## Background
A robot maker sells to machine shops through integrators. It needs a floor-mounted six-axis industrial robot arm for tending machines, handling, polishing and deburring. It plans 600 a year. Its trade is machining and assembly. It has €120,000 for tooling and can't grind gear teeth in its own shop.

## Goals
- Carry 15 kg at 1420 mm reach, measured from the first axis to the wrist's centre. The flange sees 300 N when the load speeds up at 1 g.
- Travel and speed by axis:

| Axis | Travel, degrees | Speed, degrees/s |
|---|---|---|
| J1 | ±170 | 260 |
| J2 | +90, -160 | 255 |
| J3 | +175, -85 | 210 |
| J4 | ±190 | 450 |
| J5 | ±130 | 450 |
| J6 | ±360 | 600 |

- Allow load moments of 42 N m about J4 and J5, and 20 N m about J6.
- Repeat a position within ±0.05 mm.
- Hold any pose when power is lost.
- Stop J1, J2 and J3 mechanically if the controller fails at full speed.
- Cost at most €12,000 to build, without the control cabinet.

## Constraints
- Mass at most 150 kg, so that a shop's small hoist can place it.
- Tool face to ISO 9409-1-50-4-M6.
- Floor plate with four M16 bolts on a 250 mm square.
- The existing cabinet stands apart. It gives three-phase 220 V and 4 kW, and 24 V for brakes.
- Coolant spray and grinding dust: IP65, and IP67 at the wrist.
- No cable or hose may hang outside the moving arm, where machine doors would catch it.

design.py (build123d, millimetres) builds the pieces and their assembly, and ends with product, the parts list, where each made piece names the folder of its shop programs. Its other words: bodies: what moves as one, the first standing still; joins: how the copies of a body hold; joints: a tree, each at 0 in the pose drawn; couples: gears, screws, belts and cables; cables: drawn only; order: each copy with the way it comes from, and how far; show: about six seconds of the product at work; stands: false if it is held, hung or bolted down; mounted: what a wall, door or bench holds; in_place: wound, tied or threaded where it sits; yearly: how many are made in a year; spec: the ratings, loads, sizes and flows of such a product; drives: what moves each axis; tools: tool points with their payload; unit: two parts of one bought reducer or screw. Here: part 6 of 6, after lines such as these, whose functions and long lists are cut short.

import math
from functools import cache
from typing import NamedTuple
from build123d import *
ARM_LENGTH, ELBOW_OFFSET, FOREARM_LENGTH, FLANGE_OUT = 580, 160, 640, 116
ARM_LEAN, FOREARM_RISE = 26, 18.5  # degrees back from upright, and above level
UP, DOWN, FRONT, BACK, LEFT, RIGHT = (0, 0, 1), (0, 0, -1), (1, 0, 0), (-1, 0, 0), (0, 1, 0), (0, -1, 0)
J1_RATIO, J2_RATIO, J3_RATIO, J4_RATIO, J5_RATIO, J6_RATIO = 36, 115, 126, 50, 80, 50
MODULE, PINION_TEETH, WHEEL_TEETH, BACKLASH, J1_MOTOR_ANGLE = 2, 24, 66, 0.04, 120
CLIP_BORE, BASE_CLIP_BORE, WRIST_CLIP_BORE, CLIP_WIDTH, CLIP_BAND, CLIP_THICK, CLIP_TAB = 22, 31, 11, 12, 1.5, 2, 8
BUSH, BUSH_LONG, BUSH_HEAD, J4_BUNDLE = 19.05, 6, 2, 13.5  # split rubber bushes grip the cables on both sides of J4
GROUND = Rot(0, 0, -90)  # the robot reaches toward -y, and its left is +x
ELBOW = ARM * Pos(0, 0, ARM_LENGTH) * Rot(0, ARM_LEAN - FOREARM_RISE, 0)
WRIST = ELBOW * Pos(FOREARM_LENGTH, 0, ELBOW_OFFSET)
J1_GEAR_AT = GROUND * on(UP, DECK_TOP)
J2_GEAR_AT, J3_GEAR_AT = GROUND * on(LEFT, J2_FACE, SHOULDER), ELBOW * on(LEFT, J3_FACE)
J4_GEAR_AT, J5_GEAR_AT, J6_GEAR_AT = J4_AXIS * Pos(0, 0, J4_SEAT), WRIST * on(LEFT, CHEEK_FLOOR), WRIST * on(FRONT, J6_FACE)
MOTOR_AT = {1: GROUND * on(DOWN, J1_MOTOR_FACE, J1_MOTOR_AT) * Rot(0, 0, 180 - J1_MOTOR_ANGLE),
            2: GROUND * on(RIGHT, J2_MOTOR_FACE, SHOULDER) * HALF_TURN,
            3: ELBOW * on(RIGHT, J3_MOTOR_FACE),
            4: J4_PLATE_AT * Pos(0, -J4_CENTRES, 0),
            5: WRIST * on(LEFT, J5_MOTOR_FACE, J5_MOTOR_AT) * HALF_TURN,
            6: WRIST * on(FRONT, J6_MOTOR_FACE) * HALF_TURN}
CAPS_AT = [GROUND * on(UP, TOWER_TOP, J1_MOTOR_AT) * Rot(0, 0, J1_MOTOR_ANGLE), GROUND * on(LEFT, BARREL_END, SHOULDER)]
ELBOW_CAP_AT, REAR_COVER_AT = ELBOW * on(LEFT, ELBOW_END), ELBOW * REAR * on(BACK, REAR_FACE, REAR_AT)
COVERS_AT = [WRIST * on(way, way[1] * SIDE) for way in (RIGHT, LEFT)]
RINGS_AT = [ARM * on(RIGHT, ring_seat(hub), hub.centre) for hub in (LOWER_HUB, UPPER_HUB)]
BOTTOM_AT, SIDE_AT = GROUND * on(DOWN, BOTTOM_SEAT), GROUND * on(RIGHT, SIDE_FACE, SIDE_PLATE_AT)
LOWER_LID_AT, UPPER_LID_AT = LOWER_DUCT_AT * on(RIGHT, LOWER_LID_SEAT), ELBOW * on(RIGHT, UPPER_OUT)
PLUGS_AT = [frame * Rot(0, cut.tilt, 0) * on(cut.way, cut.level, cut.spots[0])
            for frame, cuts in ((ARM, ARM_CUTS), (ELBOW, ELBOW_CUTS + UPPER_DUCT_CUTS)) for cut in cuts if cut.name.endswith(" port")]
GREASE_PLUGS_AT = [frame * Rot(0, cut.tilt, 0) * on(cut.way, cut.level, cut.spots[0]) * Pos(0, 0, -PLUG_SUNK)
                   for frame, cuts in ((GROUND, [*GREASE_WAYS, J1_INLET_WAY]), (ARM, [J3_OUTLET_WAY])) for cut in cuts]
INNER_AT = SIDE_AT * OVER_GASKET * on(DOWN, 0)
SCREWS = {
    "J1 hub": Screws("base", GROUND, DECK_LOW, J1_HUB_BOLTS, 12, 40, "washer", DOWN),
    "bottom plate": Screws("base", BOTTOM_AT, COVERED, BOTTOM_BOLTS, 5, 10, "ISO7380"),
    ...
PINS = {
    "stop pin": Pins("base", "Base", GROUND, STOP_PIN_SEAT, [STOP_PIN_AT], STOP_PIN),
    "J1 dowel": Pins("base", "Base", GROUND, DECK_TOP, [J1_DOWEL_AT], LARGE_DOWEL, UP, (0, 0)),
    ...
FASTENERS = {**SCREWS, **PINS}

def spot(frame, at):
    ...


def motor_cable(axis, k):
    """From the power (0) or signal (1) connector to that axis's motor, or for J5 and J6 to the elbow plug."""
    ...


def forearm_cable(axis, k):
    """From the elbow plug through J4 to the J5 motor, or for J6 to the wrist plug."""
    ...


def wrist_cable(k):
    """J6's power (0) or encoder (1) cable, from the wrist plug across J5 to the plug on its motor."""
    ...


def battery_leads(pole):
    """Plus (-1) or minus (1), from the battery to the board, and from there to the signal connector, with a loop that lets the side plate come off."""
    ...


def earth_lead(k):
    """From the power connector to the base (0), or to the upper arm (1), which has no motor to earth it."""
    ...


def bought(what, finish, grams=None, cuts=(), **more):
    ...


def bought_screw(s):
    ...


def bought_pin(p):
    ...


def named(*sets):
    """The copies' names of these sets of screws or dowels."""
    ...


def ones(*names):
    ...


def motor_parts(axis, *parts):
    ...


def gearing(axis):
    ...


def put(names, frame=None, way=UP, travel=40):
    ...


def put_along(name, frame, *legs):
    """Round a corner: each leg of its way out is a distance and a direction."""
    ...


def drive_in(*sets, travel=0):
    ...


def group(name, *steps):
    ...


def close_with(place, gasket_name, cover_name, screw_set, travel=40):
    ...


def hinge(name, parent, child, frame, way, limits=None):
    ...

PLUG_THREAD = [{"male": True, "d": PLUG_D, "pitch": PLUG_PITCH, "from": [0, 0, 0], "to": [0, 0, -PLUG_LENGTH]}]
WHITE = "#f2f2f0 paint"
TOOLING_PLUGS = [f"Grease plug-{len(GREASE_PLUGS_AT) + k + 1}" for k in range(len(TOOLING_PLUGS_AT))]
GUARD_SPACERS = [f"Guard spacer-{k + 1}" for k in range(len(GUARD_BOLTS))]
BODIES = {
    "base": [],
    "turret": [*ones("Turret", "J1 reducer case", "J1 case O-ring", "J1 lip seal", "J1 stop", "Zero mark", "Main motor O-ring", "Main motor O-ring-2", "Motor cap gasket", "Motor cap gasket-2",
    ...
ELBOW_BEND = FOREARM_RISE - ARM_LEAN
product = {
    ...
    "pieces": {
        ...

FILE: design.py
        "Side buffer": bought("polyurethane stop roller 44 x 25, bonded to a tempered steel core with spigot 24 x 48", WHITE, 240, material="steel"),
        "Stop bush": bought("polyurethane bush 24 x 34 x 29, 95 Shore A", "black rubber", 15, material="TPU"),
        "Sealing cap": bought("rubber-covered sealing cap 30 x 2", "black rubber", 5, material="rubber NBR"),
        "J4 cable bush": bought(f"split cable bush 19, for a bundle of {J4_BUNDLE:g}", "black rubber", 2, material="rubber NBR"),
        "Cable strap": bought("cable tie 7.6 x 540, heat stabilised", "black plastic", 7, material="PA6", flexible=True),
        **{name: bought(f"lined P-clip {bore}", "zinc steel", round(0.6 * bore), material="steel") for name, bore in (("Base clip", BASE_CLIP_BORE), ("Cable clip", CLIP_BORE), ("Wrist clip", WRIST_CLIP_BORE))},
        "Screw plug": bought("screw plug DIN 908 M10x1, with seal", "zinc steel", 7, material="steel", threads=PLUG_THREAD),
        "Grease plug": bought("taper plug DIN 906 M10x1, with thread sealant", "zinc steel", 3, material="steel", threads=PLUG_THREAD),
        **{s.piece: bought_screw(s) for s in SCREWS.values()},
        **{p.piece: bought_pin(p) for p in PINS.values()},
    },
    "bodies": {body: copies + named(*(key for key, s in FASTENERS.items() if s.body == body)) for body, copies in BODIES.items()},
    # Tubes and sleeves are set in retaining compound, which also seals them. Rubber parts are drawn without their oversize
    "joins": [
        *([*ones(a, b), "glue"] for a, b in (
            ("J1 cable tube", "Base"), ("J4 cable tube", "Forearm"), ("Lower seal sleeve", "Lower duct"), ("Upper seal sleeve", "Upper duct"))),
        *([*ones(a, b), "press"] for a, b in (
            ("Base seal", "Base"), ("J1 lip seal", "Turret"), ("Lower duct seal", "Lower hub ring"), ("Upper duct seal", "Upper hub ring"), ("J4 lip seal", "Elbow housing"),
            ("J5 lip seal", "Wrist body"), ("J6 lip seal", "End ring"), ("J4 bearing outer", "J4 motor plate"), ("J4 bearing inner", "J4 shaft"), ("J4 pulley", "J4 shaft"),
            ("J5 bearing outer", "Wrist body"), ("J5 input bearing outer", "J5 bearing cap"), ("J5 input bearing inner", "J5 reducer input"), ("J5 input seal", "J5 bearing cap"),
            ("Stop bush", *named("stop pin")), ("Sealing cap", "Tool flange"),
            ("J4 cable bush", "Belt guard"), ("J4 cable bush-2", "J4 cable tube"))),
        [*ones("Snap ring", "J5 bearing cap"), "snap"],
        *([*ones(pin, p.holder), "press"] for key, p in PINS.items() for pin in named(key)),
        *([f"Cable strap-{axis}", *motor_parts(axis, "stator"), "tie"] for axis in (1, 2)),
    ],
    # The ranges are the controller's, from the pose as drawn. Hard stops lie just beyond them on J1, J2 and J3; the wrist has none.
    "joints": [
        hinge("J1", "base", "turret", J1_GEAR_AT, UP, [-170, 170]),
        hinge("J2", "turret", "upper arm", J2_GEAR_AT, DOWN, [-160 - ARM_LEAN, 90 - ARM_LEAN]),
        hinge("J3", "upper arm", "elbow", J3_GEAR_AT, DOWN, [-85 - ELBOW_BEND, 175 - ELBOW_BEND]),
        hinge("J4", "elbow", "forearm", J4_GEAR_AT, UP, [-190, 190]),
        hinge("J5", "forearm", "wrist", WRIST, RIGHT, [-130, 130]),
        hinge("J6", "wrist", "flange", J6_GEAR_AT, UP, [-360, 360]),
        hinge("J1 input", "turret", "J1 input", J1_GEAR_AT, UP),
        hinge("J4 input", "elbow", "J4 input", J4_GEAR_AT, UP),
        hinge("J5 input", "forearm", "J5 input", J5_GEAR_AT, UP),
        *(hinge(f"J{axis} rotor", carrier, f"J{axis} rotor", MOTOR_AT[axis], DOWN if axis in (1, 4) else UP)
          for axis, carrier in zip(range(1, 7), ("turret", "turret", "elbow", "elbow", "forearm", "wrist"))),
    ],
    "couples": [
        {"follows": "J1 input", "drive": "J1", "ratio": -J1_RATIO, "between": ones("J1 reducer input", "J1 reducer hub"), "unit": True},
        {"follows": "J1 rotor", "drive": "J1 input", "ratio": -WHEEL_TEETH / PINION_TEETH, "between": ones("J1 pinion", "J1 centre gear")},
        {"follows": "J2 rotor", "drive": "J2", "ratio": J2_RATIO, "between": ones("J2 reducer input", "J2 reducer output"), "unit": True},
        {"follows": "J3 rotor", "drive": "J3", "ratio": -J3_RATIO, "between": ones("J3 reducer input", "J3 reducer output"), "unit": True},
        {"follows": "J4 input", "drive": "J4", "ratio": -J4_RATIO, "between": ones("J4 reducer input", "J4 reducer output"), "unit": True},
        {"follows": "J4 rotor", "drive": "J4 input", "between": ones("Motor pulley", "J4 pulley"), "belt": "J4 belt-1"},
        {"follows": "J5 input", "drive": "J5", "ratio": J5_RATIO, "between": ones("J5 reducer input", "J5 reducer output"), "unit": True},
        {"follows": "J5 rotor", "drive": "J5 input", "between": ones("J5 motor pulley", "J5 pulley"), "belt": "J5 belt-1"},
        {"follows": "J6 rotor", "drive": "J6", "ratio": -J6_RATIO, "between": ones("J6 reducer input", "J6 reducer output"), "unit": True},
    ],
    "drives": [{"joint": f"J{axis}", "by": motor_parts(axis, "stator", "rotor"), "rated": rated, "peak": peak, "speed": speed, "brake": True}
               for axis, rated, peak, speed in ((1, 600, 1700, 260), (2, 720, 1950, 255), (3, 320, 900, 210), (4, 51, 127, 450), (5, 44, 96, 450), (6, 23, 60, 600))],
    "tools": [{"on": "Tool flange-1", "at": spot(WRIST, (FLANGE_OUT, 0, 0)), "payload_kg": 15}],
    # Supply, all from the controller's cabinet through the two connectors on the base:
    #   motor power  three-phase 220 V from six drives; peak 42 A to J1 and J2 on 70 A poles, 17 A to J3 on 40 A poles,
    #                8 A to J4 and J5 and 5 A to J6 on 10 A poles
    #   brakes       24 V, 4 A in all, from the cabinet's six brake outputs, on 10 A poles
    #   encoders     5 V, 1 A in all, from the drives; 3.6 V, 0.3 mA from the battery board while the cabinet is off
    # Each motor has an orange cable from the power connector (phases, earth and brake: 4 mm2 at J1 and J2, 1.5 at J3, 0.75 in the wrist)
    # and a green one from the signal connector (encoder, battery and thermistor). The red and black leads join battery, board and signal connector.
    # The yellow-green leads earth the base and the upper arm, and each other link is earthed through its motor. Fuses, overload trips,
    # the stop button and the guard door are in the cabinet: they cut the drives and drop the brakes.
    # Those of J5 and J6 are broken at the elbow plug, and those of J6 again at the wrist plug.
    # A clip, strap, bush or clamp grips the cables on both sides of each joint, so that no contact takes their twist.
    # Across each joint the cables run as loose, greased cores with slack; each is drawn as one taut jacket
    "cables": [*(motor_cable(axis, k) for axis in range(1, 7) for k in (0, 1)), *(forearm_cable(axis, k) for axis in (5, 6) for k in (0, 1)),
               wrist_cable(0), wrist_cable(1), earth_lead(0), earth_lead(1), *battery_leads(-1), *battery_leads(1)],
    # The harness is drawn through each link before its clip and cover go on, and has no steps of its own
    # The J4 motor is plugged in before it slides home. The J6 motor slides in bare, and its plug follows through the stub.
    "order": [
        put("Base"),
        put("J1 cable tube", GROUND, UP, 110), *drive_in("J1 dowel", travel=100), put("Base seal", GROUND, UP, 70), *drive_in("stop pin"), put("Stop bush", GROUND, UP),
        group("J1 reducer", put(gearing(1)), put("J1 centre gear", GROUND, UP), *drive_in("centre gear"), put("J1 case O-ring", GROUND, UP),
              put(["J1 hub O-ring", "J1 bore O-ring", "J1 inlet O-ring"], GROUND, DOWN)),
        group("turret", put("Turret"), put("J1 lip seal", GROUND, DOWN, 70), put("@J1 reducer", GROUND, DOWN, 70), *drive_in("J1 case under", "J1 case top"),
              *drive_in("stop dowel", "lower duct dowels"), put("J1 stop", GROUND, DOWN), *drive_in("stop")),
        put("@turret", GROUND, UP, 150), *drive_in("J1 hub"),
        group("J1 motor", put(motor_parts(1)), put("Main motor O-ring", GROUND, DOWN, 60), put("J1 pinion", GROUND, DOWN, 50), put("Pinion washer", GROUND, DOWN), *drive_in("pinion")),
        put("@J1 motor", GROUND, UP, 140), *drive_in("J1 motor"),
        group("J2 reducer", put(gearing(2)), put("J2 case O-ring", GROUND, LEFT), put(["J2 grease O-ring", "J2 output O-ring"], GROUND, RIGHT), *drive_in("J2 dowel")),
        put("@J2 reducer", GROUND, RIGHT, 150), put("J2 guard ring", GROUND, RIGHT, 120), *drive_in("J2 case"),
        group("J2 motor", put(motor_parts(2)), put("Main motor O-ring-2", GROUND, RIGHT, 60)),
        put("@J2 motor", GROUND, LEFT, 140), *drive_in("J2 motor", "J2 input"),
        put("Buffer", GROUND, UP), *drive_in("J2 buffer"), put("Zero mark", GROUND, UP, 20), *drive_in("zero mark"),
        group("upper arm", put("Upper arm"), put(TOOLING_PLUGS, GROUND, LEFT, 25)),
        put("@upper arm", GROUND, RIGHT, 100), *drive_in("J2 output"),
        group("J3 reducer", put(gearing(3)), put("J3 case O-ring", GROUND, LEFT), put(["J3 grease O-ring", "J3 output O-ring"], GROUND, RIGHT), *drive_in("J3 dowel")),
        group("J3 motor", put(motor_parts(3)), put("Elbow motor O-ring", GROUND, RIGHT, 50)),
        group("elbow", put("Elbow housing"), put("@J3 reducer", GROUND, RIGHT, 60), put("J3 guard ring", GROUND, RIGHT), *drive_in("J3 case"),
              put("@J3 motor", GROUND, LEFT, 180), *drive_in("J3 motor", "J3 input"), put("Side buffer", GROUND, RIGHT), *drive_in("J3 buffer", "upper duct dowels"),
              *drive_in("J4 plate dowels", travel=100), put("J4 lip seal", ELBOW, FRONT)),
        put("@elbow", GROUND, LEFT, 60), *drive_in("J3 output"),
        group("J4 reducer", put(gearing(4)), put("J4 output O-ring", ELBOW, FRONT)),
        group("forearm", put("Forearm"), put("J4 cable tube", ELBOW, BACK), *drive_in("J4 dowel"), put("@J4 reducer", ELBOW, BACK, 260), *drive_in("J4 output"),
              put_along("J4 cable bush-2", WRIST, (150, FRONT), (110, RIGHT))),
        put("@forearm", ELBOW, FRONT, 250), *drive_in("J4 case"),
        group("J4 motor", put("J4 motor plate"), put(["J4 bearing outer", "J4 bearing inner"], ELBOW, FRONT), put(motor_parts(4), ELBOW, FRONT), *drive_in("J4 motor"),
              put("J4 shaft", ELBOW, FRONT), put("Motor pulley", ELBOW, BACK), put("J4 pulley", ELBOW, BACK), *drive_in("J4 pulley"), put("J4 belt", ELBOW, BACK),
              put("Belt washer", ELBOW, BACK), *drive_in("J4 motor pulley")),
        put("@J4 motor", ELBOW, BACK, 260), *drive_in("J4 plate"), put("Elbow plug", ELBOW, BACK, 50), *drive_in("elbow plug"),
        group("belt guard", put("Belt guard"), put("J4 cable bush", ELBOW, FRONT)),
        put(GUARD_SPACERS, ELBOW, BACK, 90), put("@belt guard", ELBOW, BACK, 70), *drive_in("belt guard"),
        group("bearing cap", put("J5 bearing cap"), put(["J5 input bearing outer", "J5 input bearing inner"], WRIST, RIGHT), put("Snap ring", WRIST, RIGHT), put("J5 input seal", WRIST, RIGHT)),
        # The wave generator comes loose with its reducer. It stands on the press's anvil while a sleeve on the inner ring pushes the bearing home.
        group("wave generator", put("J5 reducer input"), put("@bearing cap", WRIST, LEFT)),
        group("J5 reducer", put(["J5 reducer case", "J5 reducer output"]), put(["J5 output O-ring", "J5 case O-ring"], WRIST, RIGHT), *drive_in("J5 dowel"), put("J5 cap O-ring", WRIST, LEFT),
              put("@wave generator", WRIST, LEFT)),
        put("Wrist body", WRIST, FRONT, 140), put("@J5 reducer", WRIST, LEFT, 50), *drive_in("J5 case"),
        *(put(named("J5 output")[k::2], WRIST, RIGHT, 140) for k in (0, 1)),
        put(["J5 bearing outer", "J5 bearing inner"], WRIST, RIGHT, 50), put("J5 lip seal", WRIST, RIGHT),
        group("stub", put("J5 stub"), put("Stub O-ring", WRIST, LEFT)),
        put("@stub", WRIST, RIGHT, 50), *drive_in("stub"),
        group("J5 motor", put(motor_parts(5)), put("J5 motor plate", WRIST, LEFT), *drive_in("J5 motor"), put("J5 motor pulley", WRIST, LEFT), put("End washer", WRIST, LEFT),
              *drive_in("J5 motor pulley")),
        put("@J5 motor", WRIST, LEFT, 160), *drive_in("J5 plate"), put("J5 belt", WRIST, LEFT), put("J5 pulley", WRIST, LEFT), *drive_in("J5 pulley"),
        group("J6 servo", put(motor_parts(6)), put("Flange motor O-ring", WRIST, FRONT)),
        group("J6 motor", put("J6 adapter"), put("Adapter O-ring", WRIST, BACK), put("@J6 servo", WRIST, BACK), *drive_in("J6 motor")),
        put("@J6 motor", WRIST, FRONT, 125),
        put("J6 plug", WRIST, RIGHT, 50), *drive_in("J6 plug", travel=50), put(["Wrist clip", "Wrist plug"], WRIST, RIGHT), *drive_in("wrist clip", "wrist plug"),
        group("J6 reducer", put(gearing(6)), *drive_in("J6 dowel"), put("J6 case O-ring", WRIST, BACK), put("End ring O-ring", WRIST, FRONT)),
        put("@J6 reducer", WRIST, FRONT), *drive_in("J6 case"), *drive_in("J6 input", travel=40), put("Tool flange", WRIST, FRONT), *drive_in("J6 output", travel=30), put("Sealing cap", WRIST, FRONT),
        group("end ring", put("End ring"), put("J6 lip seal", WRIST, FRONT)),
        put("@end ring", WRIST, FRONT, 50), *drive_in("end ring"),
        put(["Cable clip-2", "Earth lug-2"], GROUND, RIGHT, 70), *drive_in("arm clip", "arm earth"),
        group("lower ring", put("Lower hub ring"), put("Lower duct seal", GROUND, LEFT)),
        *close_with(RINGS_AT[0], "Lower ring gasket", "@lower ring", "lower ring"),
        group("upper ring", put("Upper hub ring"), put("Upper duct seal", GROUND, LEFT)),
        *close_with(RINGS_AT[1], "Upper ring gasket", "@upper ring", "upper ring"),
        group("lower duct", put("Lower duct"), put("Lower seal sleeve", GROUND, LEFT)),
        put("Lower foot gasket", GROUND, RIGHT), put("@lower duct", GROUND, RIGHT, 60), *drive_in("lower duct"),
        put_along("Cable clip", GROUND, (3, RIGHT), (90, (0.55, 0, 0.85)), (60, RIGHT)), *drive_in("lower clip"),
        group("upper duct", put("Upper duct"), put("Upper seal sleeve", GROUND, LEFT)),
        put("Upper foot gasket", GROUND, RIGHT), put("@upper duct", GROUND, RIGHT, 170), *drive_in("upper duct", travel=230),
        put("Screw plug-4", GROUND, RIGHT, 60), put("Cable clip-3", GROUND, RIGHT, 60), *drive_in("upper clip"),
        put(["Base clip", "Earth lug"], GROUND, DOWN, 90), *drive_in("base clip", "base earth"),
        group("connector plate", put("Connector plate"), put(["Power connector", "Signal connector"], GROUND, BACK), *drive_in("connectors")),
        put("Connector gasket", GROUND, BACK), put("@connector plate", GROUND, BACK, 80), *drive_in("connector plate"),
        group("side plate", put("Side plate"), put([f"Spacer-{k}" for k in range(1, 5)], INNER_AT), put(["Battery board", "Battery pack"], INNER_AT), *drive_in("board", "battery")),
        *close_with(SIDE_AT, "Side gasket", "@side plate", "side plate", 30),
        *close_with(BOTTOM_AT, "Bottom gasket", "Bottom plate", "bottom plate"),
        {"put": ["Cable strap-1", "Cable strap-2"], "in_place": "tied"},
        *close_with(CAPS_AT[0], "Motor cap gasket", "Motor cap", "J1 cap", 140),
        *close_with(CAPS_AT[1], "Motor cap gasket-2", "Motor cap-2", "J2 cap", 140),
        *close_with(ELBOW_CAP_AT, "Elbow cap gasket", "Elbow cap", "elbow cap", 70),
        *close_with(REAR_COVER_AT, "Rear gasket", "Rear cover", "rear cover"),
        *close_with(LOWER_LID_AT, "Lower lid gasket", "Lower duct lid", "lower lid"),
        *close_with(UPPER_LID_AT, "Upper lid gasket", "Upper duct lid", "upper lid"),
        *close_with(COVERS_AT[0], "Forearm gasket", "Forearm cover", "right cover"),
        *close_with(COVERS_AT[1], "Forearm gasket-2", "Forearm cover-2", "left cover"),
        put("J4 mark", GROUND, RIGHT, 20), *drive_in("J4 mark"),
        *(put(f"Screw plug-{k + 1}", place, UP, 15) for k, place in enumerate(PLUGS_AT[:-1])),
        *(put(f"Grease plug-{k + 1}", place, UP, 15) for k, place in enumerate(GREASE_PLUGS_AT)),
    ],
    "show": [{"move": {"J1": -45, "J2": -70, "J3": 5, "J5": -45}, "seconds": 1.4},
             {"move": {"J2": -35, "J3": 10, "J5": -70, "J6": 180}, "seconds": 0.9},
             {"move": {"J1": 130, "J2": -55, "J3": 25, "J4": 100, "J5": 65, "J6": -180}, "seconds": 1.8},
             {"move": {"J1": 0, "J2": 0, "J3": 0, "J4": 0, "J5": 0, "J6": 0}, "seconds": 1.9}],
    "stands": False,
    "mounted": ["Base-1"],  # by four M16 bolts, which belong to the floor
    "spec": {"grams": 150000, "volts": 220, "watts": 4000, "ip": 65, "mates": [["Tool flange-1", "PCD 50"], ["Base-1", "holes 250"]],
             "loads": [{"on": "Tool flange-1", "newtons": 300, "way": [0, 0, -1], "at": spot(WRIST, (FLANGE_OUT, 0, 0))}]},  # the payload, while it speeds up at 1 g
}
